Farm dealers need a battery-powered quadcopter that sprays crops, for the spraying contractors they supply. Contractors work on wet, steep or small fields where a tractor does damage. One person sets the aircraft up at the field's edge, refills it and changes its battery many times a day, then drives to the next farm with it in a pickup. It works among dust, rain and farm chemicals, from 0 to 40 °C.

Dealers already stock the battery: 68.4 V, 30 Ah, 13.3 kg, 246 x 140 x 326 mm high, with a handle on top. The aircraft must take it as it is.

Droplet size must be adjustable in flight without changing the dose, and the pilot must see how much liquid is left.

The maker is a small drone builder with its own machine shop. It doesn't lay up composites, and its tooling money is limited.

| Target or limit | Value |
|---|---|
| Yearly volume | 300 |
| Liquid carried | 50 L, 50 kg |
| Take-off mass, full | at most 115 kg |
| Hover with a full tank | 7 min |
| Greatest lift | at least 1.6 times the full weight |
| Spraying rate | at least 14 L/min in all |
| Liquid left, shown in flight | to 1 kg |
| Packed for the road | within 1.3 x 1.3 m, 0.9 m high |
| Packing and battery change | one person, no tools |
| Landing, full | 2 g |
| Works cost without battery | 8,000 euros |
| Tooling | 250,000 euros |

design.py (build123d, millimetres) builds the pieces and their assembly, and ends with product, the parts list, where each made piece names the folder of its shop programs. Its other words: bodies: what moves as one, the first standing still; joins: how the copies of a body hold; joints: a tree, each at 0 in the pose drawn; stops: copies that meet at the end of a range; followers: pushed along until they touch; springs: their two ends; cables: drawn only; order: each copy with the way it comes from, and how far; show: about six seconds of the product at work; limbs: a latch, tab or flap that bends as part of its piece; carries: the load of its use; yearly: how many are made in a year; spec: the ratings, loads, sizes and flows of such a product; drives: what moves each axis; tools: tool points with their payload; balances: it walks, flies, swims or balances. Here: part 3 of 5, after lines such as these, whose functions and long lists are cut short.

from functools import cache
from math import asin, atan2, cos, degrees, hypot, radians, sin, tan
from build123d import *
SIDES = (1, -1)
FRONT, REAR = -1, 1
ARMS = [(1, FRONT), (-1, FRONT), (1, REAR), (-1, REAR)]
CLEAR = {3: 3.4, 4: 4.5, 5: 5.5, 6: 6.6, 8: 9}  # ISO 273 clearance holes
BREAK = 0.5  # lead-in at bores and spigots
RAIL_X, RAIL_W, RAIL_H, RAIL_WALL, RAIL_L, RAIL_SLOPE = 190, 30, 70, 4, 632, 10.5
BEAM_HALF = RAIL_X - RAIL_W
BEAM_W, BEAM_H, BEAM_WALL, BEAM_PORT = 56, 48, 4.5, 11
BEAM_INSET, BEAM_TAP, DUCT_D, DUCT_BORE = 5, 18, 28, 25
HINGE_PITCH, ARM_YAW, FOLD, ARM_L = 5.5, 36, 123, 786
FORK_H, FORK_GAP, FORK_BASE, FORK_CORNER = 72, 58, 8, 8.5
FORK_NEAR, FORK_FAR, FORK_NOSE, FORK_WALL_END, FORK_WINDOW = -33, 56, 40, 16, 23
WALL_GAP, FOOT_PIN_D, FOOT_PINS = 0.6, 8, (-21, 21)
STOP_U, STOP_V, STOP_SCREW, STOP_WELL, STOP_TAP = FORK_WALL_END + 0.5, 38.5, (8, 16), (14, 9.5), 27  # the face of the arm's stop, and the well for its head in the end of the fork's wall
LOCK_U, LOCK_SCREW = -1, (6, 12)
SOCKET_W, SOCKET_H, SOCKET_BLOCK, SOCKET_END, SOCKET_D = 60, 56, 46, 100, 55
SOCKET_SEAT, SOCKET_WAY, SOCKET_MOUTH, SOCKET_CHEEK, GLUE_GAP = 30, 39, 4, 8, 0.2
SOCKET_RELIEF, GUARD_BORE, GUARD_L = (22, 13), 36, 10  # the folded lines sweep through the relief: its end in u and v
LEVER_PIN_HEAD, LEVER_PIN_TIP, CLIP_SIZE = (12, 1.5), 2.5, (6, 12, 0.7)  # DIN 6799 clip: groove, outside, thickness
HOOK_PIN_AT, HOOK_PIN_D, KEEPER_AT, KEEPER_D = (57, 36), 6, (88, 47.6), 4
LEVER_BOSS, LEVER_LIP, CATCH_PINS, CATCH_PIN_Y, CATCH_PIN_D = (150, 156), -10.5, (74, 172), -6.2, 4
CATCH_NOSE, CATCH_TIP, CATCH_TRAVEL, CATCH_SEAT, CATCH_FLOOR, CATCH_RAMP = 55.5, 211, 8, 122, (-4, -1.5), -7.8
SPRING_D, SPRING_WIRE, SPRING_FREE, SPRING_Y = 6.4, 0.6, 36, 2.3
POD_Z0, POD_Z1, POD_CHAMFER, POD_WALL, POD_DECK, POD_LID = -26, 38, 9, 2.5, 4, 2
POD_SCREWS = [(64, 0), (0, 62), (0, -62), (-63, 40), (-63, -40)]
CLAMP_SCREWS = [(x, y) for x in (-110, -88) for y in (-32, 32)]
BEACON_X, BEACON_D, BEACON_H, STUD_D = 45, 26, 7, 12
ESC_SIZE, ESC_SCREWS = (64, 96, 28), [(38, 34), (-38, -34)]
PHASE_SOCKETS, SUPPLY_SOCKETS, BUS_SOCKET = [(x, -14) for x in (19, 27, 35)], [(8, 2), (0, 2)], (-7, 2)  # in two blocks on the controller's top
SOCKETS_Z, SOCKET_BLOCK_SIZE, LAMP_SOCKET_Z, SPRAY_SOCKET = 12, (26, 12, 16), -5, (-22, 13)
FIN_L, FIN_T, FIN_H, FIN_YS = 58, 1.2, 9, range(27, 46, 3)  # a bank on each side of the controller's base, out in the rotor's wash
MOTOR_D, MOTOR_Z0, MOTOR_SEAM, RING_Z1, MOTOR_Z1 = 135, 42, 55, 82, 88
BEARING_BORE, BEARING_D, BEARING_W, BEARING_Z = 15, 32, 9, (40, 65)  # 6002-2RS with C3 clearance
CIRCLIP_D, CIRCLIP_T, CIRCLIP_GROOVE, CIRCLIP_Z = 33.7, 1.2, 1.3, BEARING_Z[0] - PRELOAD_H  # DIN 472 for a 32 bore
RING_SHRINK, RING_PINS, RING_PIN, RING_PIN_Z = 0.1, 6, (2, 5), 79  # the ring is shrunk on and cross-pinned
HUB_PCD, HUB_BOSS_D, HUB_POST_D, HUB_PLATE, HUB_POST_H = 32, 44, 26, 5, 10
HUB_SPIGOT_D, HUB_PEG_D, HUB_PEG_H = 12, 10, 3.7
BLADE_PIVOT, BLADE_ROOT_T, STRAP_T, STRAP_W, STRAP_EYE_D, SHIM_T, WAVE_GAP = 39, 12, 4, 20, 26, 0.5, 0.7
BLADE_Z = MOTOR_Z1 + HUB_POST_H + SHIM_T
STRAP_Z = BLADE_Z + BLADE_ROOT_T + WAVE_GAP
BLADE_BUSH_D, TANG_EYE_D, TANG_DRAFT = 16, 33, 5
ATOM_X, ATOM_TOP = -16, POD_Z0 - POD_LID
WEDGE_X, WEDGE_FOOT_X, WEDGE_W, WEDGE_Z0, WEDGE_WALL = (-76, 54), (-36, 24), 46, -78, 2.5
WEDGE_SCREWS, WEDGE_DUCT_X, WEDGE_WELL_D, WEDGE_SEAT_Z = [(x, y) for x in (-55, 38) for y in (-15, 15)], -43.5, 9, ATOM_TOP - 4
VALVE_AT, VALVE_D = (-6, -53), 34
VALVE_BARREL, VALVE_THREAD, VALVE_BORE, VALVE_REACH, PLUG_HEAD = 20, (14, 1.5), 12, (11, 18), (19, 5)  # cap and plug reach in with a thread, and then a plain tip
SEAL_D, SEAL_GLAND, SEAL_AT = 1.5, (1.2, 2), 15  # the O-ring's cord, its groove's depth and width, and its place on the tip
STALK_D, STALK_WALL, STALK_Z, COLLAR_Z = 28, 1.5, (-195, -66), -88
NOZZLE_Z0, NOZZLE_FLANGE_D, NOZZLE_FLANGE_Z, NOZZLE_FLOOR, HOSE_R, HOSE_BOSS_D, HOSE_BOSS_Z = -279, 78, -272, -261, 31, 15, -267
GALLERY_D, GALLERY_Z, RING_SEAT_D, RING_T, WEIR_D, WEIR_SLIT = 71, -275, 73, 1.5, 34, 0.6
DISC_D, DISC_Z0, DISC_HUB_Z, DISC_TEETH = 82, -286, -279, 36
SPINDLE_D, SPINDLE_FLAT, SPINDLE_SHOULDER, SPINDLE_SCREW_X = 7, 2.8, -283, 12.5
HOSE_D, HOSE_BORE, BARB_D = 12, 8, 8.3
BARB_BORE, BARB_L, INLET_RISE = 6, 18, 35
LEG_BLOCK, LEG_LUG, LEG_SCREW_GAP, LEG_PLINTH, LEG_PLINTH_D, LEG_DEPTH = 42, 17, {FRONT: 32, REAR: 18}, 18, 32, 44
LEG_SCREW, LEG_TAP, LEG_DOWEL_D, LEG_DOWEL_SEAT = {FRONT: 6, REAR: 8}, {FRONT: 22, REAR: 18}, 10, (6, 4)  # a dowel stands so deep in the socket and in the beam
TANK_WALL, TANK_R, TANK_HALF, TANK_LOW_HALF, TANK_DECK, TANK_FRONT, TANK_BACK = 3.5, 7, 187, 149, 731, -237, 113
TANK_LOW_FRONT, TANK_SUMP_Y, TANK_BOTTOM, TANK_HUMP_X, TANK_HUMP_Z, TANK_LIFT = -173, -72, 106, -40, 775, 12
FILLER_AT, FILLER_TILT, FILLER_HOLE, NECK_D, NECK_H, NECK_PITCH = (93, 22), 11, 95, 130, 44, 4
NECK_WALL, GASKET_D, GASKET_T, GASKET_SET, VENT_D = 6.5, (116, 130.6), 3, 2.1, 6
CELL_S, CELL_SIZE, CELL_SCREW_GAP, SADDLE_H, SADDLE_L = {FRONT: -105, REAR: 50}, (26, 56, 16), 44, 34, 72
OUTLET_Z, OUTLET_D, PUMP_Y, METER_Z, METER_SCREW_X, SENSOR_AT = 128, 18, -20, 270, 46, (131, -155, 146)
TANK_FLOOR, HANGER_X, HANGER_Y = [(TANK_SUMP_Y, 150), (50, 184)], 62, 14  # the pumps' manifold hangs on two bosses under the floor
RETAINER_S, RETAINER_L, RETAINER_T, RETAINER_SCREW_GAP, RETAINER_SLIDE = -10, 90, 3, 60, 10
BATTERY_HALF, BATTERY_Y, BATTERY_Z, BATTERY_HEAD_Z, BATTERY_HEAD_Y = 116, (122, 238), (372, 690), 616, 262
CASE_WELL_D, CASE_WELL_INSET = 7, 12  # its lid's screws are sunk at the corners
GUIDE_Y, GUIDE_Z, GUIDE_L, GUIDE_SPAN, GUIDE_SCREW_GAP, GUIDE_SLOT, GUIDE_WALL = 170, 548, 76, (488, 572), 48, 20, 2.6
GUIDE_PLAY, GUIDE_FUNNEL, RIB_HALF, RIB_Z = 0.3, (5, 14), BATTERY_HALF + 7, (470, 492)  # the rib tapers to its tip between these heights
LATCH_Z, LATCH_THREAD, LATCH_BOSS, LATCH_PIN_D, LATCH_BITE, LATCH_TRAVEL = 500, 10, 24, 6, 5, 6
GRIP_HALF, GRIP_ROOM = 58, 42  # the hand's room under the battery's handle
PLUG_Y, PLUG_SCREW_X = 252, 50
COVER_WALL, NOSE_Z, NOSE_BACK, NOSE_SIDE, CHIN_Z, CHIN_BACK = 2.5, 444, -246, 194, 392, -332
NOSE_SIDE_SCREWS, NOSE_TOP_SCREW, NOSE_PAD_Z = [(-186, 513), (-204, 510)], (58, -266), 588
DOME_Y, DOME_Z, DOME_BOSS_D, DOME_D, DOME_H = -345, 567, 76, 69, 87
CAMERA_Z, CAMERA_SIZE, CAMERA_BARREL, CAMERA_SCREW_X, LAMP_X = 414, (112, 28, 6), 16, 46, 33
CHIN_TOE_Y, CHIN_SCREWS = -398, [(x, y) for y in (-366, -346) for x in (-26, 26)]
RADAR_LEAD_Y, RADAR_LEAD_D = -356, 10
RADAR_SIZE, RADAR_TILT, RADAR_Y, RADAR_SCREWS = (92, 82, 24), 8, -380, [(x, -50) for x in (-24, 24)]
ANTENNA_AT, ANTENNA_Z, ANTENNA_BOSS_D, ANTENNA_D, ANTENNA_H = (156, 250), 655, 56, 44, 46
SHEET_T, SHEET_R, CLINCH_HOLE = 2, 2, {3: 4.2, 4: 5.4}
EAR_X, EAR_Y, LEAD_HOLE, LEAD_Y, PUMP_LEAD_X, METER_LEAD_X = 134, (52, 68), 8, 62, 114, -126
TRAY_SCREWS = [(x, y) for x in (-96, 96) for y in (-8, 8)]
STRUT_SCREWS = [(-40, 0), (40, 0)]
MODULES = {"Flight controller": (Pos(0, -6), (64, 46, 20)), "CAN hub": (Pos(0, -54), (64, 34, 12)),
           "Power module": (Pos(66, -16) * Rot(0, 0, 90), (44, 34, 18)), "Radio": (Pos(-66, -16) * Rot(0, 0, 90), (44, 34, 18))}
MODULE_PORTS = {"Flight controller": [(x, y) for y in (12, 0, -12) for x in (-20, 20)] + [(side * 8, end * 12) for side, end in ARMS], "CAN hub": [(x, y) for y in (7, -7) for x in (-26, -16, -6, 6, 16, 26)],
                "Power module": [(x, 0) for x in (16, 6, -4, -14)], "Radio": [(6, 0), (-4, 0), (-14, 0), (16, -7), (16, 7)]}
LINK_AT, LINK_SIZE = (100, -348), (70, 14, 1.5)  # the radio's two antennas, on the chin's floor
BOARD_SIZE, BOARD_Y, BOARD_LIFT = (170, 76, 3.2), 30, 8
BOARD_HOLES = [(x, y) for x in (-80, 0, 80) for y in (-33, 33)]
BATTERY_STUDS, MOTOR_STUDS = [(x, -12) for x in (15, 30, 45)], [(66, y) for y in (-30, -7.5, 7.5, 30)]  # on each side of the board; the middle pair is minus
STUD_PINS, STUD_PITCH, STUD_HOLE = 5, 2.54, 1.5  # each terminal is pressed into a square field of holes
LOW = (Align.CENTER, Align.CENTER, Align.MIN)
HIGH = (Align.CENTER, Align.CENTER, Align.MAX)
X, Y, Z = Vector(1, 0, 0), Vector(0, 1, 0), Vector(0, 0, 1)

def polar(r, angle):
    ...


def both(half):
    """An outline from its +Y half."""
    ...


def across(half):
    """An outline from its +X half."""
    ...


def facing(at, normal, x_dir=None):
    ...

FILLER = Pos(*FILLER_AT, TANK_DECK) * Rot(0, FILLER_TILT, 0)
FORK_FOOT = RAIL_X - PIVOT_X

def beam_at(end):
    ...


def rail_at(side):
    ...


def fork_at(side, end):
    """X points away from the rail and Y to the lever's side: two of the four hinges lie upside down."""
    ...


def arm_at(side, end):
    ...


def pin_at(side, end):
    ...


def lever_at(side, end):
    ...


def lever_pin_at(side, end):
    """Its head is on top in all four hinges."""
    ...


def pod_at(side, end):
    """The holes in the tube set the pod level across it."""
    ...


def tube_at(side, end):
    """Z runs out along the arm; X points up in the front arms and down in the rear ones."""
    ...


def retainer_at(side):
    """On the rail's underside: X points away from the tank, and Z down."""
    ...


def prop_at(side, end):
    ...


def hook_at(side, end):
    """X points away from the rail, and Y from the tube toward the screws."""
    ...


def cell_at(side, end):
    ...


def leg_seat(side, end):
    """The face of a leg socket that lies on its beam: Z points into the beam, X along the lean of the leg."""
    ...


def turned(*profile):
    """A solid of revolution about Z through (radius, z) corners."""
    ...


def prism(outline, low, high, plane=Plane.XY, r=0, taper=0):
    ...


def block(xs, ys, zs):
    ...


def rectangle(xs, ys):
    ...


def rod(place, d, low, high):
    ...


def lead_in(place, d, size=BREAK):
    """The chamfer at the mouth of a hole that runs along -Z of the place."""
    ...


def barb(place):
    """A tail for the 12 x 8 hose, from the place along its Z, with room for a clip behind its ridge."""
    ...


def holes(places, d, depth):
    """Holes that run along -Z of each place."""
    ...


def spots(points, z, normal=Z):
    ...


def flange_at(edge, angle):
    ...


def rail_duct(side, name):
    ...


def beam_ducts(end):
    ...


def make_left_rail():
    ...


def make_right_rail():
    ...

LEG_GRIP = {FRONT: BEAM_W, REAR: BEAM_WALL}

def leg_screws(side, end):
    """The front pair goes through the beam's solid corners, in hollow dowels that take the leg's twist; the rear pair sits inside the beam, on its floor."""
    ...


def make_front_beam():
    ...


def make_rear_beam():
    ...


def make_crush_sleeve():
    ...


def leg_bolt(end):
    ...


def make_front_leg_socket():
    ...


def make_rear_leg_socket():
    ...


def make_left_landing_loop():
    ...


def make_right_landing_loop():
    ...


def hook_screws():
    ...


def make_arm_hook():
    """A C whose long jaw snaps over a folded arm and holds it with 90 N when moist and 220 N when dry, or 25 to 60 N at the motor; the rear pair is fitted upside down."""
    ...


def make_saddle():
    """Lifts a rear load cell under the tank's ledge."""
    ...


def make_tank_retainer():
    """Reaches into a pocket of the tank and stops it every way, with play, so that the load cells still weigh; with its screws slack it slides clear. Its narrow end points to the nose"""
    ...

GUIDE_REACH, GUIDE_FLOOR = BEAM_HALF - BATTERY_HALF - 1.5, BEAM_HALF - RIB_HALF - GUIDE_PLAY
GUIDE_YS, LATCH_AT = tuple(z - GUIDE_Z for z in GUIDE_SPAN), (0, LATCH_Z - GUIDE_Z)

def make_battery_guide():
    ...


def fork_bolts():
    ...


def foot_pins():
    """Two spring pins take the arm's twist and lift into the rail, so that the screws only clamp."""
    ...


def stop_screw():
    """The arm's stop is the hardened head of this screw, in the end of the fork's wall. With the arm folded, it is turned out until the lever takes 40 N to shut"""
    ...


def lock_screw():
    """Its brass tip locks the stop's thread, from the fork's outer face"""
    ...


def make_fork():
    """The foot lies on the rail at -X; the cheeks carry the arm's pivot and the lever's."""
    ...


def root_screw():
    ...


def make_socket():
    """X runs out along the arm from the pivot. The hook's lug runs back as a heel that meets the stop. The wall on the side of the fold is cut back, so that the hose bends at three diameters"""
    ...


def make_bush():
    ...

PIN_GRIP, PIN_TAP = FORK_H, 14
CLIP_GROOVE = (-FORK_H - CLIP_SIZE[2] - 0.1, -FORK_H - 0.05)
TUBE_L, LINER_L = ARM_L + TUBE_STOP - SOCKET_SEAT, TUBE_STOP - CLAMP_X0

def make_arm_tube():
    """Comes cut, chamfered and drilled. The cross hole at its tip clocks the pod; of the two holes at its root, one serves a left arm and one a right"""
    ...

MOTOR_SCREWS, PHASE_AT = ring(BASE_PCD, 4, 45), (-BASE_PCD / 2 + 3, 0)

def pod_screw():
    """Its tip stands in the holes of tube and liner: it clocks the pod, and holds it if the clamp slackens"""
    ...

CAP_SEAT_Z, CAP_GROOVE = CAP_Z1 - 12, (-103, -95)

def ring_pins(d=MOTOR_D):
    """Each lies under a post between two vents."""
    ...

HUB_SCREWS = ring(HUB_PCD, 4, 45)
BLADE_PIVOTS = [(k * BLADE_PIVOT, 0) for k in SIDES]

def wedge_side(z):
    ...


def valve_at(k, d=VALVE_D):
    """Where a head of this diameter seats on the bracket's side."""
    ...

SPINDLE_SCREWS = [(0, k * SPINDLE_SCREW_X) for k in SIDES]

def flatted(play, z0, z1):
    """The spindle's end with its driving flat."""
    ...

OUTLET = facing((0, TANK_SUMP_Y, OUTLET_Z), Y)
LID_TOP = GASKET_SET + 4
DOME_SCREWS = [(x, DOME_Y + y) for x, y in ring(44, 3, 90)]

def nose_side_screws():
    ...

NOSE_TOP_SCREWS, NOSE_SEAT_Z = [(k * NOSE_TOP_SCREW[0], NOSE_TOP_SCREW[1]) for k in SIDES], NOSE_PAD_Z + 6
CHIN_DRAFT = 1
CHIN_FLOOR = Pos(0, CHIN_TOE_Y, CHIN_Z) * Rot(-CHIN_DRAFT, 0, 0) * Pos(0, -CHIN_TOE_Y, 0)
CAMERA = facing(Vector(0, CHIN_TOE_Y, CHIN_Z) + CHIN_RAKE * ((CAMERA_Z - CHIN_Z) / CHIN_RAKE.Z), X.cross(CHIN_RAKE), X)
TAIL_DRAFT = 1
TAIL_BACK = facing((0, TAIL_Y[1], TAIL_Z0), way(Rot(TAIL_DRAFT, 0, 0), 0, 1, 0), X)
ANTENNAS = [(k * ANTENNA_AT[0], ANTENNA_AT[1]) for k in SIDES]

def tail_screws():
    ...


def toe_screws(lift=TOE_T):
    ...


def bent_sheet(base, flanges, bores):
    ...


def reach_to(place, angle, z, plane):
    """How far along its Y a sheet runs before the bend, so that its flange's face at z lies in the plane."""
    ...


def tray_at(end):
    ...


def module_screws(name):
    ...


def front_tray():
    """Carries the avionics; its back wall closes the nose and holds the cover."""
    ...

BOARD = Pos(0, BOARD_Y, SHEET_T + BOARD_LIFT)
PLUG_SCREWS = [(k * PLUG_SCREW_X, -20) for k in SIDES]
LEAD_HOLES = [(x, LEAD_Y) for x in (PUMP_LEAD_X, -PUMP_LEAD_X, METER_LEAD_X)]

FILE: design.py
def rear_tray():
    """Carries the distribution board and the battery's socket; its skirt holds the rear cover, and its ears grip the leads that hang down to the tank."""
    angle, own = HINGE_PITCH + TAIL_DRAFT - 90, tray_at(REAR).inverse()
    long = reach_to(tray_at(REAR), angle, SHEET_T, Plane(TAIL_BACK).offset(-COVER_WALL))
    bores = [(p, CLEAR[4]) for p in spots(TRAY_SCREWS + PLUG_SCREWS, SHEET_T)] + [(Pos(x, BOARD_Y + y, SHEET_T), CLINCH_HOLE[3]) for x, y in BOARD_HOLES]
    bores += [(p, LEAD_HOLE) for p in spots(LEAD_HOLES, SHEET_T)] + [(own * p * Pos(0, 0, -COVER_WALL), CLINCH_HOLE[4]) for p in tail_screws()]
    ear = [(104, -BEAM_W / 2), (104, EAR_Y[0]), (EAR_X, EAR_Y[0]), (EAR_X, EAR_Y[1])]
    slots = [[(x + 2, EAR_Y[1]), (x + 2, y + 2), (x - 2, y + 2), (x - 2, EAR_Y[1])] for x, y in LEAD_HOLES]
    base = [*ear, *slots[0], *across([(104, EAR_Y[1]), (104, long)]), *slots[1], *slots[2], *((-x, y) for x, y in reversed(ear))]
    return base, [(Pos(0, long), rectangle((-104, 104), (0, 16)), angle, (-104, 104), [])], bores


STRUT = beam_at(FRONT) * facing((0, -BEAM_W / 2, 0), -Y, -X)


def chin_strut():
    angle, floor = 90 - HINGE_PITCH + CHIN_DRAFT, CHIN_FLOOR * Pos(0, 0, COVER_WALL)
    long = reach_to(STRUT, angle, 0, Plane(floor))
    bores = [(p, CLEAR[4]) for p in spots(STRUT_SCREWS, SHEET_T)] + [(STRUT.inverse() * floor * Pos(x, y, SHEET_T), CLINCH_HOLE[4]) for x, y in CHIN_SCREWS]
    bores += [(STRUT.inverse() * floor * Pos(0, RADAR_LEAD_Y, SHEET_T), RADAR_LEAD_D)]
    return rectangle((-50, 50), (-12, long)), [(Pos(0, long), across([(50, 0), (36, 50)]), angle, (-50, 50), [])], bores


RADAR_FOLD = RADAR_TILT - 90 - CHIN_DRAFT
RADAR = CHIN_FLOOR * Pos(0, RADAR_Y, -SHEET_T) * flange_at(Pos(), RADAR_FOLD).inverse()


def radar_bracket():
    half, low, top = 38, -72, -4
    under = RADAR.inverse() * CHIN_FLOOR
    gusset = [(low, 0), (top, 0), (top - 5, 30), (top - 30, 12), (low, 10)]
    cheeks = [(Pos(k * half, 0) * Rot(0, 0, -90 * k), [(-k * a, b) for a, b in gusset], -90, sorted((-k * low, -k * top)), []) for k in SIDES]
    bores = [(p, CLEAR[4]) for p in spots(RADAR_SCREWS, SHEET_T)] + [(under * Pos(x, y), CLEAR[4]) for x, y in CHIN_SCREWS]
    bores += [(Pos(0, -30, SHEET_T), 12), (under * Pos(0, RADAR_LEAD_Y), RADAR_LEAD_D)]
    return rectangle((-half, half), (low, 0)), [(Pos(), rectangle((-half, half), (0, 42)), RADAR_FOLD, (-half, half), []), *cheeks], bores


@cache
def make_front_tray():
    return bent_sheet(*front_tray())


@cache
def make_rear_tray():
    return bent_sheet(*rear_tray())


@cache
def make_chin_strut():
    return bent_sheet(*chin_strut())


@cache
def make_radar_bracket():
    return bent_sheet(*radar_bracket())


@cache
def make_distribution_board():
    with BuildPart() as board:
        with BuildSketch():
            Rectangle(*BOARD_SIZE[:2])
            with Locations(*BOARD_HOLES):
                Circle(1.6, mode=Mode.SUBTRACT)
            with Locations(*[(k * x, y) for k in SIDES for x, y in BATTERY_STUDS + MOTOR_STUDS]), GridLocations(STUD_PITCH, STUD_PITCH, STUD_PINS, STUD_PINS):
                Circle(STUD_HOLE / 2, mode=Mode.SUBTRACT)
        extrude(amount=BOARD_SIZE[2])
    return board.part


# Standard parts

@cache
def screw(kind, d, length):
    """ISO 4762 cap screws and ISO 7380 button heads."""
    r, tip = d / 2, min(0.12 * d, 0.6)
    shank = [(0, -length), (r - tip, -length), (r, tip - length), (r, 0)]
    if kind == "ISO4762":
        head, high = {3: 2.75, 4: 3.5, 5: 4.25, 6: 5, 8: 6.5}[d], d
        top = [(head, 0), (head, 0.9 * high), (0.9 * head, high)]
    else:
        head, high = {3: 2.85, 4: 3.8, 5: 4.75, 6: 5.25}[d], 0.55 * d
        top = [(head, 0), (head, 0.15 * high), (0.9 * head, 0.4 * high), (0.4 * head, high)]
    with BuildPart() as part:
        add(turned(*shank, *top, (0, high)))
        with BuildSketch(Plane.XY.offset(high)):
            RegularPolygon((0.4 if kind == "ISO4762" else 0.3) * d, 6, major_radius=False)
        extrude(amount=-0.55 * high, mode=Mode.SUBTRACT)
    return part.part


@cache
def set_screw(d, length):
    """ISO 4026, with a flat point."""
    with BuildPart() as part:
        add(turned((0, -length), (d / 2 - 0.6, -length), (d / 2, 0.6 - length), (d / 2, 0), (0, 0)))
        with BuildSketch():
            RegularPolygon(d / 4, 6, major_radius=False)
        extrude(amount=-0.6 * d, mode=Mode.SUBTRACT)
    return part.part


@cache
def make_lever_clip():
    groove, d, thick = CLIP_SIZE
    with BuildPart() as clip:
        with BuildSketch():
            Circle(d / 2)
            Circle(groove / 2, mode=Mode.SUBTRACT)
            Polygon(*both([(0, 0.44 * groove), (0.3 * groove, 0.44 * groove), (d / 2, 0.6 * groove)]), align=None, mode=Mode.SUBTRACT)
        extrude(amount=thick)
    return clip.part


@cache
def make_blade_bush():
    r, bore, top = BLADE_BUSH_D / 2 + 0.02, HUB_SPIGOT_D / 2, BLADE_ROOT_T
    return turned((bore + BREAK, 0), (r - BREAK, 0), (r, BREAK), (r, top), (bore, top), (bore, BREAK))


@cache
def washer(bore, d, thick):
    return turned((bore / 2, 0), (d / 2, 0), (d / 2, thick), (bore / 2, thick))


@cache
def bearing_ring(d, race):
    """A ring from its seat's diameter to the race. The balls are drawn as a ridge of the outer ring, which runs in the inner one's groove"""
    middle, ball = BEARING_W / 2, 1.5
    return turned((d / 2, 0), (race / 2, 0), (race / 2, middle - ball), (race / 2 - ball, middle), (race / 2, middle + ball), (race / 2, BEARING_W), (d / 2, BEARING_W))


@cache
def grooved_pin(d, length):
    """ISO 8742: three grooves swell its middle third, which is drawn as driven in."""
    r, third = d / 2, length / 3
    half = [(r - 0.3, 0), (r, 0.6), (r, third), (r + 0.04, third + 1)]
    return turned((0, 0), *half, *((x, length - z) for x, z in reversed(half)), (0, length))


@cache
def spring_pin(d, wall, length):
    """ISO 8752, drawn as driven in."""
    r = d / 2
    with BuildPart() as pin:
        add(turned((r - wall, 0), (r - 0.3, 0), (r + 0.02, 0.8), (r + 0.02, length - 0.8), (r - 0.3, length), (r - wall, length)))
        add(block((0, d), (-0.3, 0.3), (0, length)), mode=Mode.SUBTRACT)
    return pin.part


@cache
def make_circlip():
    with BuildPart() as clip:
        with BuildSketch():
            Circle(CIRCLIP_D / 2)
            with Locations((0.7, 0)):
                Circle(CIRCLIP_D / 2 - 2.5, mode=Mode.SUBTRACT)
            with Locations(*[polar(CIRCLIP_D / 2 - 2.8, k * 24) for k in SIDES]):
                Circle(2.6)
                Circle(1.25, mode=Mode.SUBTRACT)
            Polygon((0, 0), polar(CIRCLIP_D, -14), polar(CIRCLIP_D, 14), align=None, mode=Mode.SUBTRACT)
        extrude(amount=CIRCLIP_T)
    return clip.part


@cache
def nut(d, flats, high, collar=0.0):
    with BuildPart() as part:
        with BuildSketch():
            RegularPolygon(flats / 2, 6, major_radius=False)
        extrude(amount=high)
        if collar:
            add(turned((0, high), (0.47 * flats, high), (0.4 * flats, high + collar), (0, high + collar)))
        Hole(d / 2)
    return part.part


@cache
def make_standoff():
    return washer(3, CLINCH_HOLE[3], SHEET_T + BOARD_LIFT)


@cache
def clinch_nut(d):
    body, high = {3: (6.3, 1.5), 4: (7.9, 2)}[d]
    return turned((d / 2, -0.9), (CLINCH_HOLE[d] / 2, -0.9), (CLINCH_HOLE[d] / 2, 0), (body / 2, 0), (body / 2, high), (d / 2, high))


# Bought units

@cache
def make_module(name):
    """A sealed box with two ears, and keyed sockets in its top."""
    long, wide, high = MODULES[name][1]
    with BuildPart() as module:
        add(prism(rectangle((-long / 2, long / 2), (-wide / 2, wide / 2)), 0, high, r=4))
        add(prism(rectangle((-long / 2 - 8, long / 2 + 8), (-5, 5)), 0, 3, r=3))
        with Locations(*[(x, y, high) for x, y in MODULE_PORTS[name]]):
            Box(6, 8, 3, align=HIGH, mode=Mode.SUBTRACT)
        with GridLocations(long + 8, 0, 2, 1):
            Hole(CLEAR[3] / 2)
    return module.part


@cache
def make_motor_controller():
    """Potted, with fins on its base. Its keyed sockets: supply, signal and phases in two blocks on top, the lamp's at its end, and the atomizer's in its base."""
    (long, wide, high), (_, deep, _), level = ESC_SIZE, SOCKET_BLOCK_SIZE, SOCKETS_Z - POD_Z0
    sockets = [(at, 7.5, Y) for at in PHASE_SOCKETS] + [(at, 7.5, -Y) for at in SUPPLY_SOCKETS] + [(BUS_SOCKET, 5, -Y)]
    with BuildPart() as esc:
        add(prism(rectangle((-long / 2, long / 2), (-wide / 2, wide / 2)), 0, high, r=5))
        add([prism(rectangle((x - 12 * (x > 0) - 6, x + 12 * (x < 0) + 6), (y - 6, y + 6)), 0, 8, r=4) for x, y in ESC_SCREWS])
        with Locations(*[(0, k * y) for k in SIDES for y in FIN_YS]):
            Box(FIN_L, FIN_T, FIN_H, align=HIGH)
        with Locations(*[(x, y + k * deep / 2, high) for (x, y), k in ((PHASE_SOCKETS[1], -1), (SUPPLY_SOCKETS[1], 1))]):
            Box(*SOCKET_BLOCK_SIZE, align=LOW)
        add([rod(facing((*at, level), out), d, -3, 0) for at, d, out in sockets], mode=Mode.SUBTRACT)
        add(holes([facing((long / 2, 0, LAMP_SOCKET_Z - POD_Z0), X)], 6, 3) + holes(spots([SPRAY_SOCKET], 0, -Z), 9, 3), mode=Mode.SUBTRACT)
        with Locations(*ESC_SCREWS):
            Hole(2)
    return esc.part


@cache
def make_spray_motor():
    with BuildPart() as motor:
        add(turned((SPINDLE_D / 2 + 0.03, NOZZLE_FLOOR), (17.5, NOZZLE_FLOOR), (17.5, NOZZLE_FLOOR + 32), (0, NOZZLE_FLOOR + 32), (0, NOZZLE_FLOOR + 26), (SPINDLE_D / 2 + 0.03, NOZZLE_FLOOR + 26)))
        add(holes(spots(SPINDLE_SCREWS, NOZZLE_FLOOR, -Z), 3, 6), mode=Mode.SUBTRACT)
    return motor.part


@cache
def make_spray_spindle():
    with BuildPart() as spindle:
        add([rod(Pos(), 5, DISC_Z0 - 7, SPINDLE_SHOULDER), flatted(0, SPINDLE_SHOULDER, DISC_HUB_Z + 2), rod(Pos(), SPINDLE_D, DISC_HUB_Z + 2, NOZZLE_FLOOR + 25.95)])
    return spindle.part


def valve_spigot():
    """The end of the valve's cap, and of its plug: a thread that clamps the bracket's wall on the body, and a tip with a groove for the O-ring."""
    (threaded, long), r, tip, (deep, wide) = VALVE_REACH, VALVE_THREAD[0] / 2, VALVE_BORE / 2 - 0.05, SEAL_GLAND
    root, low, high = VALVE_BORE / 2 - deep, -SEAL_AT - wide / 2, -SEAL_AT + wide / 2
    return [(0, -long), (tip - BREAK, -long), (tip, BREAK - long), (tip, low), (root, low), (root, high), (tip, high), (tip, -threaded), (r, -threaded), (r, 0)]


@cache
def make_valve():
    """The knurled cap of an anti-drip diaphragm valve; the way is drawn open, without the diaphragm and its seat"""
    with BuildPart() as valve:
        add(turned(*valve_spigot(), (VALVE_D / 2, 0), (VALVE_D / 2, 4), (12, 4), (11, 13), (0, 13)))
        with Locations((0, 0, 13)):
            Box(22, 5, 8, align=LOW)
    return valve.part


@cache
def make_valve_plug():
    """Closes the body's other end, which serves to flush it"""
    with BuildPart() as plug:
        with BuildSketch():
            RegularPolygon(PLUG_HEAD[0] / 2, 6, major_radius=False)
        extrude(amount=PLUG_HEAD[1])
        add(turned(*valve_spigot(), (0, 0)))
    return plug.part


@cache
def make_valve_seal():
    """It is squeezed by a fifth."""
    with BuildPart() as seal:
        Torus((VALVE_BORE - SEAL_GLAND[0]) / 2, SEAL_D / 2)
    return seal.part


VALVE_INLET, INLET_NECK = Pos(VALVE_AT[0], 0, VALVE_AT[1]) * Rot(0, INLET_RISE - 90, 0), 11
VALVE_HALF, VALVE_TAP = wedge_side(VALVE_AT[1] - VALVE_BARREL / 2) - WEDGE_WALL, VALVE_REACH[0] - WEDGE_WALL + 1
VALVE_ENDS = [facing((VALVE_AT[0], k * VALVE_HALF, VALVE_AT[1]), Y * k) for k in SIDES]


@cache
def make_valve_body():
    """One moulding: a barrel that fills the bracket from wall to wall, with a barb for the hose and one for the feed."""
    (x, z), feed = VALVE_AT, ATOM_X + HOSE_R
    along, barrel = facing((0, 0, z), X), facing((x, 0, z), Y)
    with BuildPart() as body:
        add([rod(barrel, VALVE_BARREL, -VALVE_HALF, VALVE_HALF), rod(along, HOSE_BORE + 1, x, feed + 5), rod(Pos(feed, 0), BARB_D, z, WEDGE_Z0 + 2)])
        add([rod(VALVE_INLET, HOSE_BORE + 2, 0, INLET_NECK), barb(VALVE_INLET * Pos(0, 0, INLET_NECK))])
        add([rod(barrel, VALVE_BORE, -VALVE_HALF, VALVE_HALF), rod(along, BARB_BORE, x, feed + 3.5), rod(Pos(feed, 0), BARB_BORE - 0.2, z, WEDGE_Z0), rod(VALVE_INLET, BARB_BORE, 0, INLET_NECK + BARB_L)], mode=Mode.SUBTRACT)
        add(holes(VALVE_ENDS, VALVE_THREAD[0], VALVE_TAP) + [lead_in(end * Pos(0, 0, -VALVE_TAP), VALVE_BORE) for end in VALVE_ENDS], mode=Mode.SUBTRACT)
    return body.part


HOSE_Z, FITTING_THREAD = (HOSE_BOSS_Z + 8, WEDGE_Z0 + 10), HOSE_BOSS_Z - GALLERY_Z


@cache
def make_hose_fitting():
    return turned((BARB_BORE / 2 - 0.2, -FITTING_THREAD), (4, -FITTING_THREAD), (4, 0), (6.5, 0), (6.5, 8), (BARB_D / 2, 8), (BARB_D / 2, 20), (HOSE_BORE / 2 - BREAK, 22), (BARB_BORE / 2 - 0.2, 22))


@cache
def make_load_cell():
    wide, long, high = CELL_SIZE
    with BuildPart() as cell:
        add(prism(rectangle((-wide / 2, wide / 2), (-long / 2, long / 2)), 0, 8, r=4))
        add(turned((0, 8), (10, 8), (10, high - 1), (9, high), (0, high)))
        with GridLocations(0, CELL_SCREW_GAP, 1, 2):
            Hole(CLEAR[4] / 2)
    return cell.part


@cache
def sleeve_grommet(d, bore, length):
    """Lines a cable hole of diameter d."""
    return turned((bore / 2, 0), (d / 2 + 0.3, 0), (d / 2 + 0.3, 1 - length), (d / 2 - BREAK, -length), (bore / 2, -length))


@cache
def make_lead_grommet():
    r, bore = LEAD_HOLE / 2, 2.5
    return turned((bore, -1.5), (r, -1.5), (r + 0.8, 0), (r, 0), (r, SHEET_T), (r + 1.5, SHEET_T), (r + 1.5, SHEET_T + 1.5), (bore, SHEET_T + 1.5))


@cache
def make_vent_valve():
    """Lets air in as the pumps draw, and no liquid out; its lips are not drawn."""
    r, bore = VENT_D / 2, 2.25
    return turned((bore, GASKET_SET - 6), (r - 0.3, GASKET_SET - 6), (r + 0.5, GASKET_SET), (r + 0.15, GASKET_SET), (r + 0.15, LID_TOP), (r + 1, LID_TOP), (r + 1, LID_TOP + 0.8), (bore, LID_TOP + 0.8))


@cache
def make_strainer():
    r = FILLER_HOLE / 2
    return turned((0, -60), (r - 8, -60), (r - 1, 0), (r + 3, 0), (r + 3, 2), (r - 2, 2), (r - 9, -59), (0, -59))


@cache
def make_outlet():
    return turned((OUTLET_D / 2, 0), (15, 0), (15, 5), (12, 5), (12, 22), (OUTLET_D / 2, 22))


MANIFOLD = Pos(0, PUMP_Y, OUTLET_Z)
PUMP_PORT, PUMP_OUTLET, PUMP_SOCKET, BOSS_H = 30, facing((28, 0, 17), X), facing((28, 0, 48), X), 12
FLOOR_SLOPE = degrees(atan2(TANK_FLOOR[1][1] - TANK_FLOOR[0][1], TANK_FLOOR[1][0] - TANK_FLOOR[0][0]))
HANGER = Pos(0, *TANK_FLOOR[0]) * Rot(FLOOR_SLOPE, 0, 0) * facing((0, HANGER_Y - TANK_SUMP_Y, 0), -Z, X)
HANGER_SCREWS = [(k * HANGER_X, 0) for k in SIDES]


@cache
def make_manifold():
    """A cross with a union nut on each leg and the filter's cap at the back. Its foot carries it and the pumps, and leaves the outlet unloaded."""
    inlet, foot = TANK_SUMP_Y - PUMP_Y, MANIFOLD.inverse() * HANGER * Pos(0, 0, BOSS_H)
    with BuildPart() as cross:
        add([rod(facing((0, 0, 0), X), 38, -PUMP_PORT, PUMP_PORT), rod(facing((0, 0, 0), Y), 30, inlet + 8, 40), rod(facing((0, 0, 0), Y), 44, 26, 46), rod(facing((0, 0, 0), Y), 36, inlet + 8, inlet + 22)])
        add([rod(facing((0, 0, 0), X * k), 46, PUMP_PORT - 14, PUMP_PORT) for k in SIDES])
        add([foot * prism(rectangle((-HANGER_X - 9, HANGER_X + 9), (-10, 10)), 0, 4, r=6), foot * block((-13, 13), (-8, 32), (0, 16))])
        add(holes([foot * p for p in spots(HANGER_SCREWS, 4)], CLEAR[5], 4), mode=Mode.SUBTRACT)
        add([rod(facing((0, 0, 0), X), OUTLET_D, -PUMP_PORT, PUMP_PORT), rod(facing((0, 0, 0), Y), OUTLET_D, inlet, 40), rod(facing((0, 0, 0), Y), 24, inlet, inlet + 22)], mode=Mode.SUBTRACT)
        add([rod(facing((0, 0, 0), X * k), 30, PUMP_PORT - 12, PUMP_PORT) for k in SIDES], mode=Mode.SUBTRACT)
    return cross.part


def pump_at(side):
    return MANIFOLD * facing((side * PUMP_PORT, 0, 0), X * side, Y)


@cache
def make_pump():
    with BuildPart() as pump:
        add(turned((9, -12), (15, -12), (15, 0), (25, 2), (25, 34), (22, 36), (22, 62), (25, 64), (25, 72), (21, 76), (0, 76), (0, 66), (4.03, 66), (4.03, 26), (19, 26), (19, 8), (9, 8)))
        add([rod(PUMP_OUTLET, HOSE_D, -8, 0), barb(PUMP_OUTLET), rod(PUMP_SOCKET, 10, -10, 0)])
        add([rod(PUMP_OUTLET, BARB_BORE + 0.5, -28, BARB_L), rod(PUMP_SOCKET, 7, -3, 0)], mode=Mode.SUBTRACT)
    return pump.part


@cache
def make_impeller():
    with BuildPart() as impeller:
        add(turned((0, 12), (4, 12), (4, 23), (17.5, 23), (17.5, 25), (4, 25), (4, 65.95), (0, 65.95)))
        with Locations((0, 0, 12)), PolarLocations(10, 6):
            Box(14, 1.5, 12, align=LOW)
    return impeller.part


METER, METER_PORT = facing((0, TANK_BACK, METER_Z), Y, X), 36


@cache
def make_weld_boss():
    return turned((0, 0), (12, 0), (12, 3), (7, 4), (7, BOSS_H), (2.5, BOSS_H), (2.5, 2), (0, 2))


@cache
def make_flow_meter():
    """Each channel has a tail below for its pump, and above a quick coupling with a tail, at which the tank parts from the aircraft."""
    with BuildPart() as meter:
        add(prism(rectangle((-METER_SCREW_X - 8, METER_SCREW_X + 8), (-24, 24)), 0, 3, r=6))
        for k in SIDES:
            tails = [facing((k * 12, end * METER_PORT, 13), Y * end) for end in SIDES]
            add([rod(Pos(k * 20, 0), 38, 0, 26), rod(tails[0], 14, -2 * METER_PORT, 0), rod(tails[1], 19, -11, -2), *map(barb, tails)])
            add(rod(tails[0], BARB_BORE + 0.5, -2 * METER_PORT - BARB_L, BARB_L), mode=Mode.SUBTRACT)
        with GridLocations(2 * METER_SCREW_X, 0, 2, 1):
            Hole(CLEAR[5] / 2)
    return meter.part


@cache
def make_level_sensor():
    return turned((0, 0), (11, 0), (11, 3), (7, 7), (0, 7))


PLUG = Pos(0, PLUG_Y + 2, BATTERY_HEAD_Z)


BLADE_XS = (-30, -20, -10, 10, 20, 30)
DATA_PINS, DATA_PIN = [(x, y) for x in (-2.5, 2.5) for y in (-3, 3)], (1.6, 11)  # between the poles: the BMS's CAN pair, its return and presence; they are short, and part first


def plug_blades():
    """The power blades, pointed both ways, and the data pins."""
    r, long = DATA_PIN[0] / 2, DATA_PIN[1]
    power = [Pos(x, 0) * (prism(across([(1.5, -2), (1.5, 12), (0.4, 16)]), -5, 5, Plane.XZ) & prism(across([(5, -2), (5, 12), (3.5, 16)]), -2, 2, Plane.YZ)) for x in BLADE_XS]
    return power + [Pos(*at) * turned((0, -2), (r, -2), (r, long - 1), (0.3, long), (0, long)) for at in DATA_PINS]


def plug_pockets():
    """The battery's sprung contacts, with a funnel at each mouth."""
    r, deep = DATA_PIN[0] / 2 + 0.03, DATA_PIN[1] + 2
    power = [Pos(x, 0) * prism(across([(3, -0.1), (1.53, 3), (1.53, 17)]), -6.2, 6.2, Plane.XZ) for x in BLADE_XS]
    return power + [Pos(*at) * turned((0, -0.1), (2, -0.1), (r, 2), (r, deep), (0, deep)) for at in DATA_PINS]


@cache
def make_battery_socket():
    seat = PLUG.inverse() * tray_at(REAR) * Pos(0, 0, SHEET_T)
    with BuildPart() as socket:
        add(block((-42, 42), (-7, 7), (-40, -1)))
        split(bisect_by=Plane(seat), keep=Keep.TOP)
        add([seat * block((-PLUG_SCREW_X - 7, PLUG_SCREW_X + 7), (-26, -14), (0, 4)), *plug_blades()])
        add(holes([seat * p for p in spots(PLUG_SCREWS, 4)], CLEAR[4], 4), mode=Mode.SUBTRACT)
    return socket.part


LATCH_NOSE, LATCH_TIP = GUIDE_FLOOR - 2, BEAM_HALF - RIB_HALF + LATCH_BITE


@cache
def make_latch_body():
    """An index plunger that screws into the guide; its spring is not drawn."""
    with BuildPart() as body:
        with BuildSketch():
            RegularPolygon(6, 6, major_radius=False)
        extrude(amount=-5)
        add(rod(Pos(), LATCH_THREAD, 0, LATCH_NOSE))
        add(rod(Pos(), LATCH_PIN_D + 0.06, -5, LATCH_NOSE), mode=Mode.SUBTRACT)
    return body.part


@cache
def make_latch_pin():
    """The battery's rib pushes it back, and it snaps in once the battery is home. Pulled and turned, it stays out."""
    r = LATCH_PIN_D / 2
    return turned((0, -17), (7, -17), (8, -16), (8, -12), (5, -10), (5, -5), (r, -5), (r, LATCH_TIP - 1), (r - 1, LATCH_TIP), (0, LATCH_TIP))


@cache
def make_battery():
    (y0, y1), (z0, z1), half, rest = BATTERY_Y, BATTERY_Z, BATTERY_HALF, GUIDE_SPAN[1]
    flanks = [(GUIDE_Y + y, z) for y, z in across([(2, RIB_Z[0]), (GUIDE_SLOT / 2, RIB_Z[1]), (GUIDE_SLOT / 2, rest)])]
    ramps = across([(half - 4, RIB_Z[0]), (RIB_HALF, RIB_Z[1]), (RIB_HALF, rest)])
    with BuildPart() as battery:
        add(prism(rectangle((3 - half, half - 3), (y0 + 3, y1 - 3)), z0 + 4, rest, r=6))
        add([prism(rectangle((k * (half - 22), k * half), ys), z0, rest, r=5) for k in SIDES for ys in ((y0, y0 + 26), (y1 - 26, y1))])
        add([prism([(k * (half - 8), z0), (k * half, z0), (k * half, z0 + 14)], -y1, -y0, Plane.XZ) for k in SIDES], mode=Mode.SUBTRACT)
        add(prism(flanks, -RIB_HALF, RIB_HALF, Plane.YZ) & prism(ramps, -y1, -y0, Plane.XZ))
        add(holes([facing((k * RIB_HALF, GUIDE_Y, LATCH_Z), X * k) for k in SIDES], LATCH_PIN_D + 1, LATCH_BITE + 1), mode=Mode.SUBTRACT)
        add(prism(rectangle((-RIB_HALF, RIB_HALF), (y0, y1)), rest, 640, r=6))
        add(prism(rectangle((-half, half), (y0 + 2, y1 - 2)), 640, z1 - 10, r=8, taper=3))
        add(prism(rectangle((-70, 70), (y1 - 20, BATTERY_HEAD_Y)), BATTERY_HEAD_Z, z1 - 22, r=5))
        add(prism(across([(76, z1 - 12), (70, z1 + 8)]), -GUIDE_Y - 22, -GUIDE_Y + 2, Plane.XZ))
        add(prism(rectangle((-GRIP_HALF, GRIP_HALF), (y0 + 10, y1 - 10)), z1 - GRIP_ROOM, z1 - 10, r=10), mode=Mode.SUBTRACT)
        add([block((-GRIP_HALF, GRIP_HALF), (y0, y1), (z1 - 10, z1))] + [PLUG * p for p in plug_pockets()], mode=Mode.SUBTRACT)
        add(holes(spots([(k * (half - CASE_WELL_INSET), y) for k in SIDES for y in (y0 + CASE_WELL_INSET, y1 - CASE_WELL_INSET)], z1 - 10), CASE_WELL_D, 4), mode=Mode.SUBTRACT)
        add([block((x - 2, x + 2), (y - 5, y + 5), (z0 + 20, rest - 20)) for x in range(-75, 76, 25) for y in (y0, y1)], mode=Mode.SUBTRACT)
    return battery.part


@cache
def make_dome():
    r = DOME_D / 2
    with BuildPart() as dome:
        add(turned((0, 0), (DOME_BOSS_D / 2, 0), (DOME_BOSS_D / 2, 12), (r, 15), (r - 1, DOME_H - 2), (r - 3, DOME_H), (0, DOME_H)))
        add(holes(spots([(x, y - DOME_Y) for x, y in DOME_SCREWS], 0, -Z), 3, 8), mode=Mode.SUBTRACT)
    return dome.part


@cache
def make_antenna():
    r = ANTENNA_D / 2
    return turned((0, -12), (STUD_D / 2, -12), (STUD_D / 2, 0), (r + 1, 0), (r - 1, ANTENNA_H - 2), (r - 3, ANTENNA_H), (0, ANTENNA_H))


@cache
def make_link_antenna():
    long, wide, thick = LINK_SIZE
    return prism(rectangle((-long / 2, long / 2), (-wide / 2, wide / 2)), 0, thick, r=2)


@cache
def make_beacon():
    r = BEACON_D / 2
    return turned((0, -12), (STUD_D / 2, -12), (STUD_D / 2, 0), (r, 0), (r - 0.5, BEACON_H - 2), (r - 2.5, BEACON_H), (0, BEACON_H))


@cache
def make_camera():
    long, wide, high = CAMERA_SIZE
    with BuildPart() as camera:
        add(prism(rectangle((-long / 2, long / 2), (-wide / 2, wide / 2)), 0, high, r=9))
        add(turned((0, -16), (CAMERA_BARREL / 2, -16), (CAMERA_BARREL / 2, high + 5), (5, high + 5), (4, high + 3), (0, high + 3)))
        add(holes(spots([(k * CAMERA_SCREW_X, 0) for k in SIDES], 0, -Z), 3, 5) + holes(spots([(k * LAMP_X, 0) for k in SIDES], high), 14, 2), mode=Mode.SUBTRACT)
    return camera.part


@cache
def make_lamp():
    return turned((0, 0), (7, 0), (7, 2), (4, 4), (0, 4.5))


@cache
def make_radar():
    wide, high, deep = RADAR_SIZE
    with BuildPart() as radar:
        add(prism(rectangle((-wide / 2, wide / 2), (-high, 0)), 0, deep - 5, r=8))
        add(prism(rectangle((2 - wide / 2, wide / 2 - 2), (2 - high, -2)), deep - 5, deep, r=7))
        add(holes(spots(RADAR_SCREWS, 0, -Z), 4, 9) + holes(spots([(k * (wide / 2 - 9), y) for k in SIDES for y in (-9, 9 - high)], deep), 5, 2), mode=Mode.SUBTRACT)
    return radar.part


# Where every copy sits. Arms count front left, front right, rear left, rear right.

FLIP = Rot(180, 0, 0)
REAR_ARMS = ARMS[2:]
PODS, PROPS = [pod_at(*a) for a in ARMS], [prop_at(*a) for a in ARMS]
SPRAYERS = [pod * Pos(ATOM_X, 0) for pod in PODS[2:]]
CCW, CW = (0, 3), (1, 2)
BLADE_SEATS = [[prop * Rot(0, 0, turn) * Pos(BLADE_PIVOT, 0, BLADE_Z) for turn in (0, 180)] for prop in PROPS]
LEG_BOLTS = [leg_seat(*a) * leg_bolt(a[1]) for a in ARMS]
VALVE_CAPS = [pod_at(side, end) * valve_at(-side) for side, end in REAR_ARMS]
VALVE_PLUGS = [pod_at(side, end) * valve_at(side, PLUG_HEAD[0]) for side, end in REAR_ARMS]


def on(places, *offsets):
    return [place * offset for place in places for offset in offsets]


def each(frame, *offsets):
    return on([frame(*a) for a in ARMS], *(offsets or [Pos()]))


AT = {
    "Left rail": [rail_at(1)], "Right rail": [rail_at(-1)], "Front beam": [beam_at(FRONT)], "Rear beam": [beam_at(REAR)],
    "Crush sleeve": each(fork_at, *(b * Pos(0, 0, -FORK_BASE - RAIL_W) for b in fork_bolts())),
    "Fork": each(fork_at), "Fork screw": each(fork_at, *fork_bolts()), "Foot pin": each(fork_at, *(p * Pos(0, 0, -12) for p in foot_pins())),
    "Arm grommet": each(fork_at, facing((FORK_FOOT + FORK_BASE, -BEAM_INSET, 0), X)), "Beam grommet": each(fork_at, facing((FORK_FOOT - RAIL_W, -BEAM_INSET, 0), -X)),
    "Power grommet": [rail_at(k) * rail_duct(k, name) for k in SIDES for name in ("power", "front")], "Duct grommet": on([beam_at(REAR)], *beam_ducts(REAR)),
    "Signal grommet": [rail_at(k) * rail_duct(k, "rear") for k in SIDES] + on([beam_at(FRONT)], *beam_ducts(FRONT)),
    "Front leg socket": [leg_seat(k, FRONT) for k in SIDES], "Rear leg socket": [leg_seat(k, REAR) for k in SIDES],

    "Front leg screw": [s for k in SIDES for s in leg_screws(k, FRONT)], "Rear leg screw": [s for k in SIDES for s in leg_screws(k, REAR)],
    "Leg dowel": [s * Pos(0, 0, -LEG_GRIP[FRONT] - LEG_DOWEL_SEAT[0]) for k in SIDES for s in leg_screws(k, FRONT)],
    "Left landing loop": [Pos()], "Right landing loop": [Pos()], "Leg bolt": LEG_BOLTS, "Leg nut": on(LEG_BOLTS, Pos(0, 0, -LEG_BLOCK) * FLIP),
    "Arm hook": each(hook_at), "Hook screw": each(hook_at, *hook_screws()),
    "Saddle": [cell_at(k, REAR) * Pos(0, 0, -SADDLE_H) for k in SIDES], "Load cell": each(cell_at),
    "Front cell screw": on([cell_at(k, FRONT) for k in SIDES], *(Pos(0, k * CELL_SCREW_GAP / 2, 8) for k in SIDES)),
    "Rear cell screw": on([cell_at(k, REAR) for k in SIDES], *(Pos(0, k * CELL_SCREW_GAP / 2, 8) for k in SIDES)),
    "Battery guide": (GUIDES := [facing((k * BEAM_HALF, GUIDE_Y, GUIDE_Z), -X * k, -Y * k) for k in SIDES]),
    "Guide screw": on(GUIDES, *(Pos(k * GUIDE_SCREW_GAP / 2, 0, GUIDE_WALL) for k in SIDES)),
    "Latch body": on(GUIDES, Pos(*LATCH_AT)), "Latch pin": on(GUIDES, Pos(*LATCH_AT)),
    "Tank retainer": [retainer_at(1), retainer_at(-1) * Pos(0, 0, RETAINER_T) * FLIP], "Retainer screw": [retainer_at(side) * Pos(0, k * RETAINER_SCREW_GAP / 2, RETAINER_T) for side in SIDES for k in SIDES],

    "Socket": each(arm_at), "Bush": each(arm_at, Pos(0, 0, SOCKET_H / 2), FLIP * Pos(0, 0, SOCKET_H / 2)),
    "Hook pin": each(arm_at, Pos(*HOOK_PIN_AT, -27.5)), "Keeper pin": each(arm_at, Pos(*KEEPER_AT, -10)),
    "Arm tube": each(tube_at), "Hinge guard": each(tube_at), "Tube liner": each(tube_at, Pos(0, 0, TUBE_L - LINER_L)), "Root screw": each(arm_at, root_screw()),
    "Stop screw": each(fork_at, stop_screw() * Pos(0, 0, STOP_U - FORK_WALL_END - STOP_SCREW[0])),
    "Lock screw": each(fork_at, lock_screw() * Pos(0, 0, STOP_V + STOP_SCREW[0] / 2 + LOCK_SCREW[1] - FORK_FAR)),
    "Pivot pin": each(pin_at, Pos(0, 0, PIN_GRIP / 2)), "Pivot washer": each(pin_at, FLIP * Pos(0, 0, PIN_GRIP / 2)), "Pivot screw": each(pin_at, FLIP * Pos(0, 0, PIN_GRIP / 2 + 1.6)),
    "Lever": each(lever_at), "Lever pin": each(lever_pin_at), "Lever clip": each(lever_pin_at, Pos(0, 0, CLIP_GROOVE[1] - CLIP_SIZE[2])), "Catch": each(lever_at),
    "Catch spring": each(lever_at, facing((CATCH_SEAT, SPRING_Y, 0), X)), "Catch pin": each(lever_at, *(Pos(x, CATCH_PIN_Y, -18) for x in CATCH_PINS)),

    "Pod": PODS, "Clamp cap": PODS, "Clamp screw": on(PODS, *spots(CLAMP_SCREWS, CAP_SEAT_Z)), "Pod screw": on(PODS, pod_screw()),
    "Front pod lid": on(PODS[:2], Pos(0, 0, ATOM_TOP)), "Rear pod lid": on(PODS[2:], Pos(0, 0, ATOM_TOP)), "Lid screw": on(PODS, *spots(POD_SCREWS, ATOM_TOP, -Z)),
    "Beacon": on(PODS[:2], *spots([(BEACON_X, 0)], ATOM_TOP, -Z)), "Beacon nut": on(PODS[:2], Pos(BEACON_X, 0, POD_Z0)),
    "Motor controller": on(PODS, Pos(0, 0, POD_Z0)), "Controller screw": on(PODS, *spots(ESC_SCREWS, ATOM_TOP, -Z)),
    "Motor base": PODS, "Motor screw": on(PODS, *spots(MOTOR_SCREWS, POD_Z1 - POD_DECK, -Z)), "Stator": PODS,
    "Phase grommet": on(PODS, *spots([PHASE_AT], POD_Z1 - POD_DECK, -Z)), "Circlip": on(PODS, Pos(0, 0, CIRCLIP_Z - CIRCLIP_T)),
    "Bearing spacer": on(PODS, Pos(0, 0, BEARING_Z[0] + BEARING_W)), "Bearing outer": on(PODS, *(Pos(0, 0, z) for z in BEARING_Z)), "Bearing inner": on(PODS, *(Pos(0, 0, z) for z in BEARING_Z)),
    "Preload spring": on(PODS, Pos(0, 0, CIRCLIP_Z)), "Motor shaft": PROPS, "Bell": PROPS, "Rotor ring": PROPS, "Magnets": PROPS,
    "Ring pin": on(PROPS, *(p * Pos(0, 0, -RING_PIN[1] - 0.1) for p in ring_pins())),
    "Shaft washer": on(PROPS, Pos(0, 0, BEARING_Z[0]) * FLIP), "Shaft screw": on(PROPS, Pos(0, 0, BEARING_Z[0] - 1.6) * FLIP),
    "Hub": PROPS, "Hub screw": on(PROPS, *spots(HUB_SCREWS, MOTOR_Z1 + HUB_PLATE)),
    "Blade shim": on(PROPS, *spots(BLADE_PIVOTS, BLADE_Z - SHIM_T)), "Wave washer": on(PROPS, *spots(BLADE_PIVOTS, BLADE_Z + BLADE_ROOT_T)),
    **{f"{hand} {piece}": [s for k in rotors for s in BLADE_SEATS[k]] for hand, rotors in (("CCW", CCW), ("CW", CW)) for piece in ("blade", "spar", "tang")}, "Blade bush": sum(BLADE_SEATS, []),
    "Strap": on(PROPS, Pos(0, 0, STRAP_Z)), "Blade washer": on(PROPS, *spots(BLADE_PIVOTS, STRAP_Z + STRAP_T)), "Blade screw": on(PROPS, *spots(BLADE_PIVOTS, STRAP_Z + STRAP_T + 1.6)),

    "Atomizer bracket": PODS[2:], "Bracket screw": on(PODS[2:], *spots(WEDGE_SCREWS, WEDGE_SEAT_Z, -Z)), "Bracket nut": on(PODS[2:], *spots(WEDGE_SCREWS, POD_Z0)),
    "Valve": VALVE_CAPS, "Valve plug": VALVE_PLUGS, "Valve seal": [end * Pos(0, 0, -SEAL_AT) for pair in zip(VALVE_CAPS, VALVE_PLUGS) for end in pair],
    "Valve body": PODS[2:], "Stalk": on(SPRAYERS, Pos(0, 0, STALK_Z[0])), "Atomizer housing": SPRAYERS, "Nozzle body": SPRAYERS, "Spray motor": SPRAYERS, "Spray spindle": SPRAYERS,
    "Spray motor screw": on(SPRAYERS, *spots(SPINDLE_SCREWS, NOZZLE_FLOOR - 4, -Z)), "Spray disc": SPRAYERS, "Disc nut": on(SPRAYERS, Pos(0, 0, DISC_Z0) * FLIP),
    "Distributor": SPRAYERS, "Hose fitting": on(SPRAYERS, Pos(HOSE_R, 0, HOSE_BOSS_Z)), "Feed hose": on(SPRAYERS, Pos(HOSE_R, 0, HOSE_Z[0])),

    "Tank": [Pos()], "Filler neck": [FILLER], "Filler cap": [FILLER * Pos(0, 0, NECK_H)], "Cap gasket": [FILLER * Pos(0, 0, NECK_H + (GASKET_SET - GASKET_T) / 2)],
    "Vent valve": [FILLER * Pos(0, 0, NECK_H)], "Strainer": [Pos(*FILLER_AT, TANK_DECK)], "Outlet": [OUTLET], "Manifold": [MANIFOLD], "Pump": [pump_at(k) for k in SIDES], "Impeller": [pump_at(k) for k in SIDES],
    "Weld boss": on([METER], *(Pos(k * METER_SCREW_X, 0) for k in SIDES)) + on([HANGER], *spots(HANGER_SCREWS, 0)),
    "Manifold screw": on([HANGER], *spots(HANGER_SCREWS, BOSS_H + 4)), "Flow meter": [METER * Pos(0, 0, BOSS_H)],
    "Meter screw": on([METER], *(Pos(k * METER_SCREW_X, 0, BOSS_H + 3) for k in SIDES)), "Level sensor": [facing(SENSOR_AT, (1, -1, 0))],

    "Front tray": [tray_at(FRONT)], "Rear tray": [tray_at(REAR)], "Tray screw": on([tray_at(FRONT), tray_at(REAR)], *spots(TRAY_SCREWS, SHEET_T)),
    **{name: [tray_at(FRONT) * place * Pos(0, 0, SHEET_T)] for name, (place, _) in MODULES.items()},
    "Module screw": [tray_at(FRONT) * p * Pos(0, 0, 3) for name in MODULES for p in module_screws(name)],
    "Module nut": [tray_at(FRONT) * p * Pos(0, 0, -SHEET_T) * FLIP for name in MODULES for p in module_screws(name)], "Lead grommet": on([tray_at(REAR)], *spots(LEAD_HOLES, 0)),
    "Standoff": on([tray_at(REAR) * BOARD], *spots(BOARD_HOLES, -BOARD_LIFT - SHEET_T)), "Distribution board": [tray_at(REAR) * BOARD],
    "Board screw": on([tray_at(REAR) * BOARD], *spots(BOARD_HOLES, BOARD_SIZE[2])),
    "Battery socket": [PLUG], "Socket screw": on([tray_at(REAR)], *spots(PLUG_SCREWS, SHEET_T + 4)), "Battery": [Pos()],
    "Chin strut": [STRUT], "Strut screw": on([STRUT], *spots(STRUT_SCREWS, SHEET_T)), "Chin cover": [Pos()], "Chin nut": on([CHIN_FLOOR], *spots(CHIN_SCREWS, COVER_WALL + SHEET_T)),
    "Chin screw": on([CHIN_FLOOR], *spots(CHIN_SCREWS, -SHEET_T, -Z)), "Radar bracket": [RADAR], "Radar": [RADAR * Pos(0, 0, SHEET_T)], "Radar screw": on([RADAR], *spots(RADAR_SCREWS, 0, -Z)),
    "Radar grommet": on([CHIN_FLOOR], *spots([(0, RADAR_LEAD_Y)], -SHEET_T, -Z)), "Camera": [CAMERA], "Lamp": on([CAMERA], *(Pos(k * LAMP_X, 0, CAMERA_SIZE[2] - 2) for k in SIDES)),
    "Camera screw": on([CAMERA], *spots([(k * CAMERA_SCREW_X, 0) for k in SIDES], -COVER_WALL, -Z)),
    "Link antenna": [CHIN_FLOOR * Pos(k * LINK_AT[0], LINK_AT[1], COVER_WALL) for k in SIDES],
    "Nose cover": [Pos()], "Nose side screw": nose_side_screws(), "Nose top screw": spots(NOSE_TOP_SCREWS, NOSE_SEAT_Z), "Nose nut": spots(NOSE_TOP_SCREWS, NOSE_PAD_Z - SHEET_T, -Z),
    "Dome": [Pos(0, DOME_Y, DOME_Z)], "Dome screw": spots(DOME_SCREWS, DOME_Z - COVER_WALL, -Z),
    "Rear cover": [Pos()], "Rear cover screw": tail_screws() + toe_screws(), "Rear cover nut": on(tail_screws(), Pos(0, 0, -COVER_WALL - SHEET_T) * FLIP),
    "Antenna": spots(ANTENNAS, ANTENNA_Z), "Antenna nut": spots(ANTENNAS, ANTENNA_Z - COVER_WALL, -Z),
}

if __name__ == "__main__":
    assembly = Compound(children=[
        *[at * make_left_rail() for at in AT["Left rail"]],  # Left rail
        *[at * make_right_rail() for at in AT["Right rail"]],  # Right rail
        *[at * make_front_beam() for at in AT["Front beam"]],  # Front beam
        *[at * make_rear_beam() for at in AT["Rear beam"]],  # Rear beam
        *[at * make_crush_sleeve() for at in AT["Crush sleeve"]],  # Crush sleeve
        *[at * make_fork() for at in AT["Fork"]],  # Fork
        *[at * screw("ISO4762", 6, 50) for at in AT["Fork screw"]],  # Fork screw
        *[at * spring_pin(FOOT_PIN_D, 1.5, 12) for at in AT["Foot pin"]],  # Foot pin
        *[at * sleeve_grommet(DUCT_D, DUCT_BORE, FORK_BASE + RAIL_WALL) for at in AT["Arm grommet"]],  # Arm grommet
        *[at * sleeve_grommet(DUCT_D, DUCT_BORE, RAIL_WALL) for at in AT["Beam grommet"]],  # Beam grommet
        *[at * sleeve_grommet(21, 19, RAIL_WALL) for at in AT["Power grommet"]],  # Power grommet
        *[at * sleeve_grommet(DUCT_D, DUCT_BORE, RAIL_WALL) for at in AT["Duct grommet"]],  # Duct grommet
        *[at * sleeve_grommet(16, 14, RAIL_WALL) for at in AT["Signal grommet"]],  # Signal grommet
        *[at * make_front_leg_socket() for at in AT["Front leg socket"]],  # Front leg socket
        *[at * make_rear_leg_socket() for at in AT["Rear leg socket"]],  # Rear leg socket
        *[at * screw("ISO4762", LEG_SCREW[FRONT], 75) for at in AT["Front leg screw"]],  # Front leg screw
        *[at * screw("ISO4762", LEG_SCREW[REAR], 20) for at in AT["Rear leg screw"]],  # Rear leg screw
        *[at * spring_pin(LEG_DOWEL_D, 1, sum(LEG_DOWEL_SEAT)) for at in AT["Leg dowel"]],  # Leg dowel
        *[at * make_left_landing_loop() for at in AT["Left landing loop"]],  # Left landing loop
        *[at * make_right_landing_loop() for at in AT["Right landing loop"]],  # Right landing loop
        *[at * screw("ISO4762", 5, 50) for at in AT["Leg bolt"]],  # Leg bolt
        *[at * nut(5, 8, 4.7, 1.5) for at in AT["Leg nut"]],  # Leg nut
        *[at * make_arm_hook() for at in AT["Arm hook"]],  # Arm hook
        *[at * screw("ISO7380", 4, 12) for at in AT["Hook screw"]],  # Hook screw
        *[at * make_saddle() for at in AT["Saddle"]],  # Saddle
        *[at * make_load_cell() for at in AT["Load cell"]],  # Load cell
        *[at * screw("ISO7380", 4, 12) for at in AT["Front cell screw"]],  # Front cell screw
        *[at * screw("ISO4762", 4, 50) for at in AT["Rear cell screw"]],  # Rear cell screw
        *[at * make_battery_guide() for at in AT["Battery guide"]],  # Battery guide
        *[at * screw("ISO7380", 4, 8) for at in AT["Guide screw"]],  # Guide screw
        *[at * make_latch_body() for at in AT["Latch body"]],  # Latch body
        *[at * make_latch_pin() for at in AT["Latch pin"]],  # Latch pin
        *[at * make_tank_retainer() for at in AT["Tank retainer"]],  # Tank retainer
        *[at * screw("ISO7380", 4, 8) for at in AT["Retainer screw"]],  # Retainer screw
        *[at * make_socket() for at in AT["Socket"]],  # Socket
        *[at * make_bush() for at in AT["Bush"]],  # Bush
        *[at * grooved_pin(HOOK_PIN_D, 55) for at in AT["Hook pin"]],  # Hook pin
        *[at * grooved_pin(KEEPER_D, 20) for at in AT["Keeper pin"]],  # Keeper pin
        *[at * make_arm_tube() for at in AT["Arm tube"]],  # Arm tube
        *[at * sleeve_grommet(SOCKET_WAY, GUARD_BORE, GUARD_L) for at in AT["Hinge guard"]],  # Hinge guard
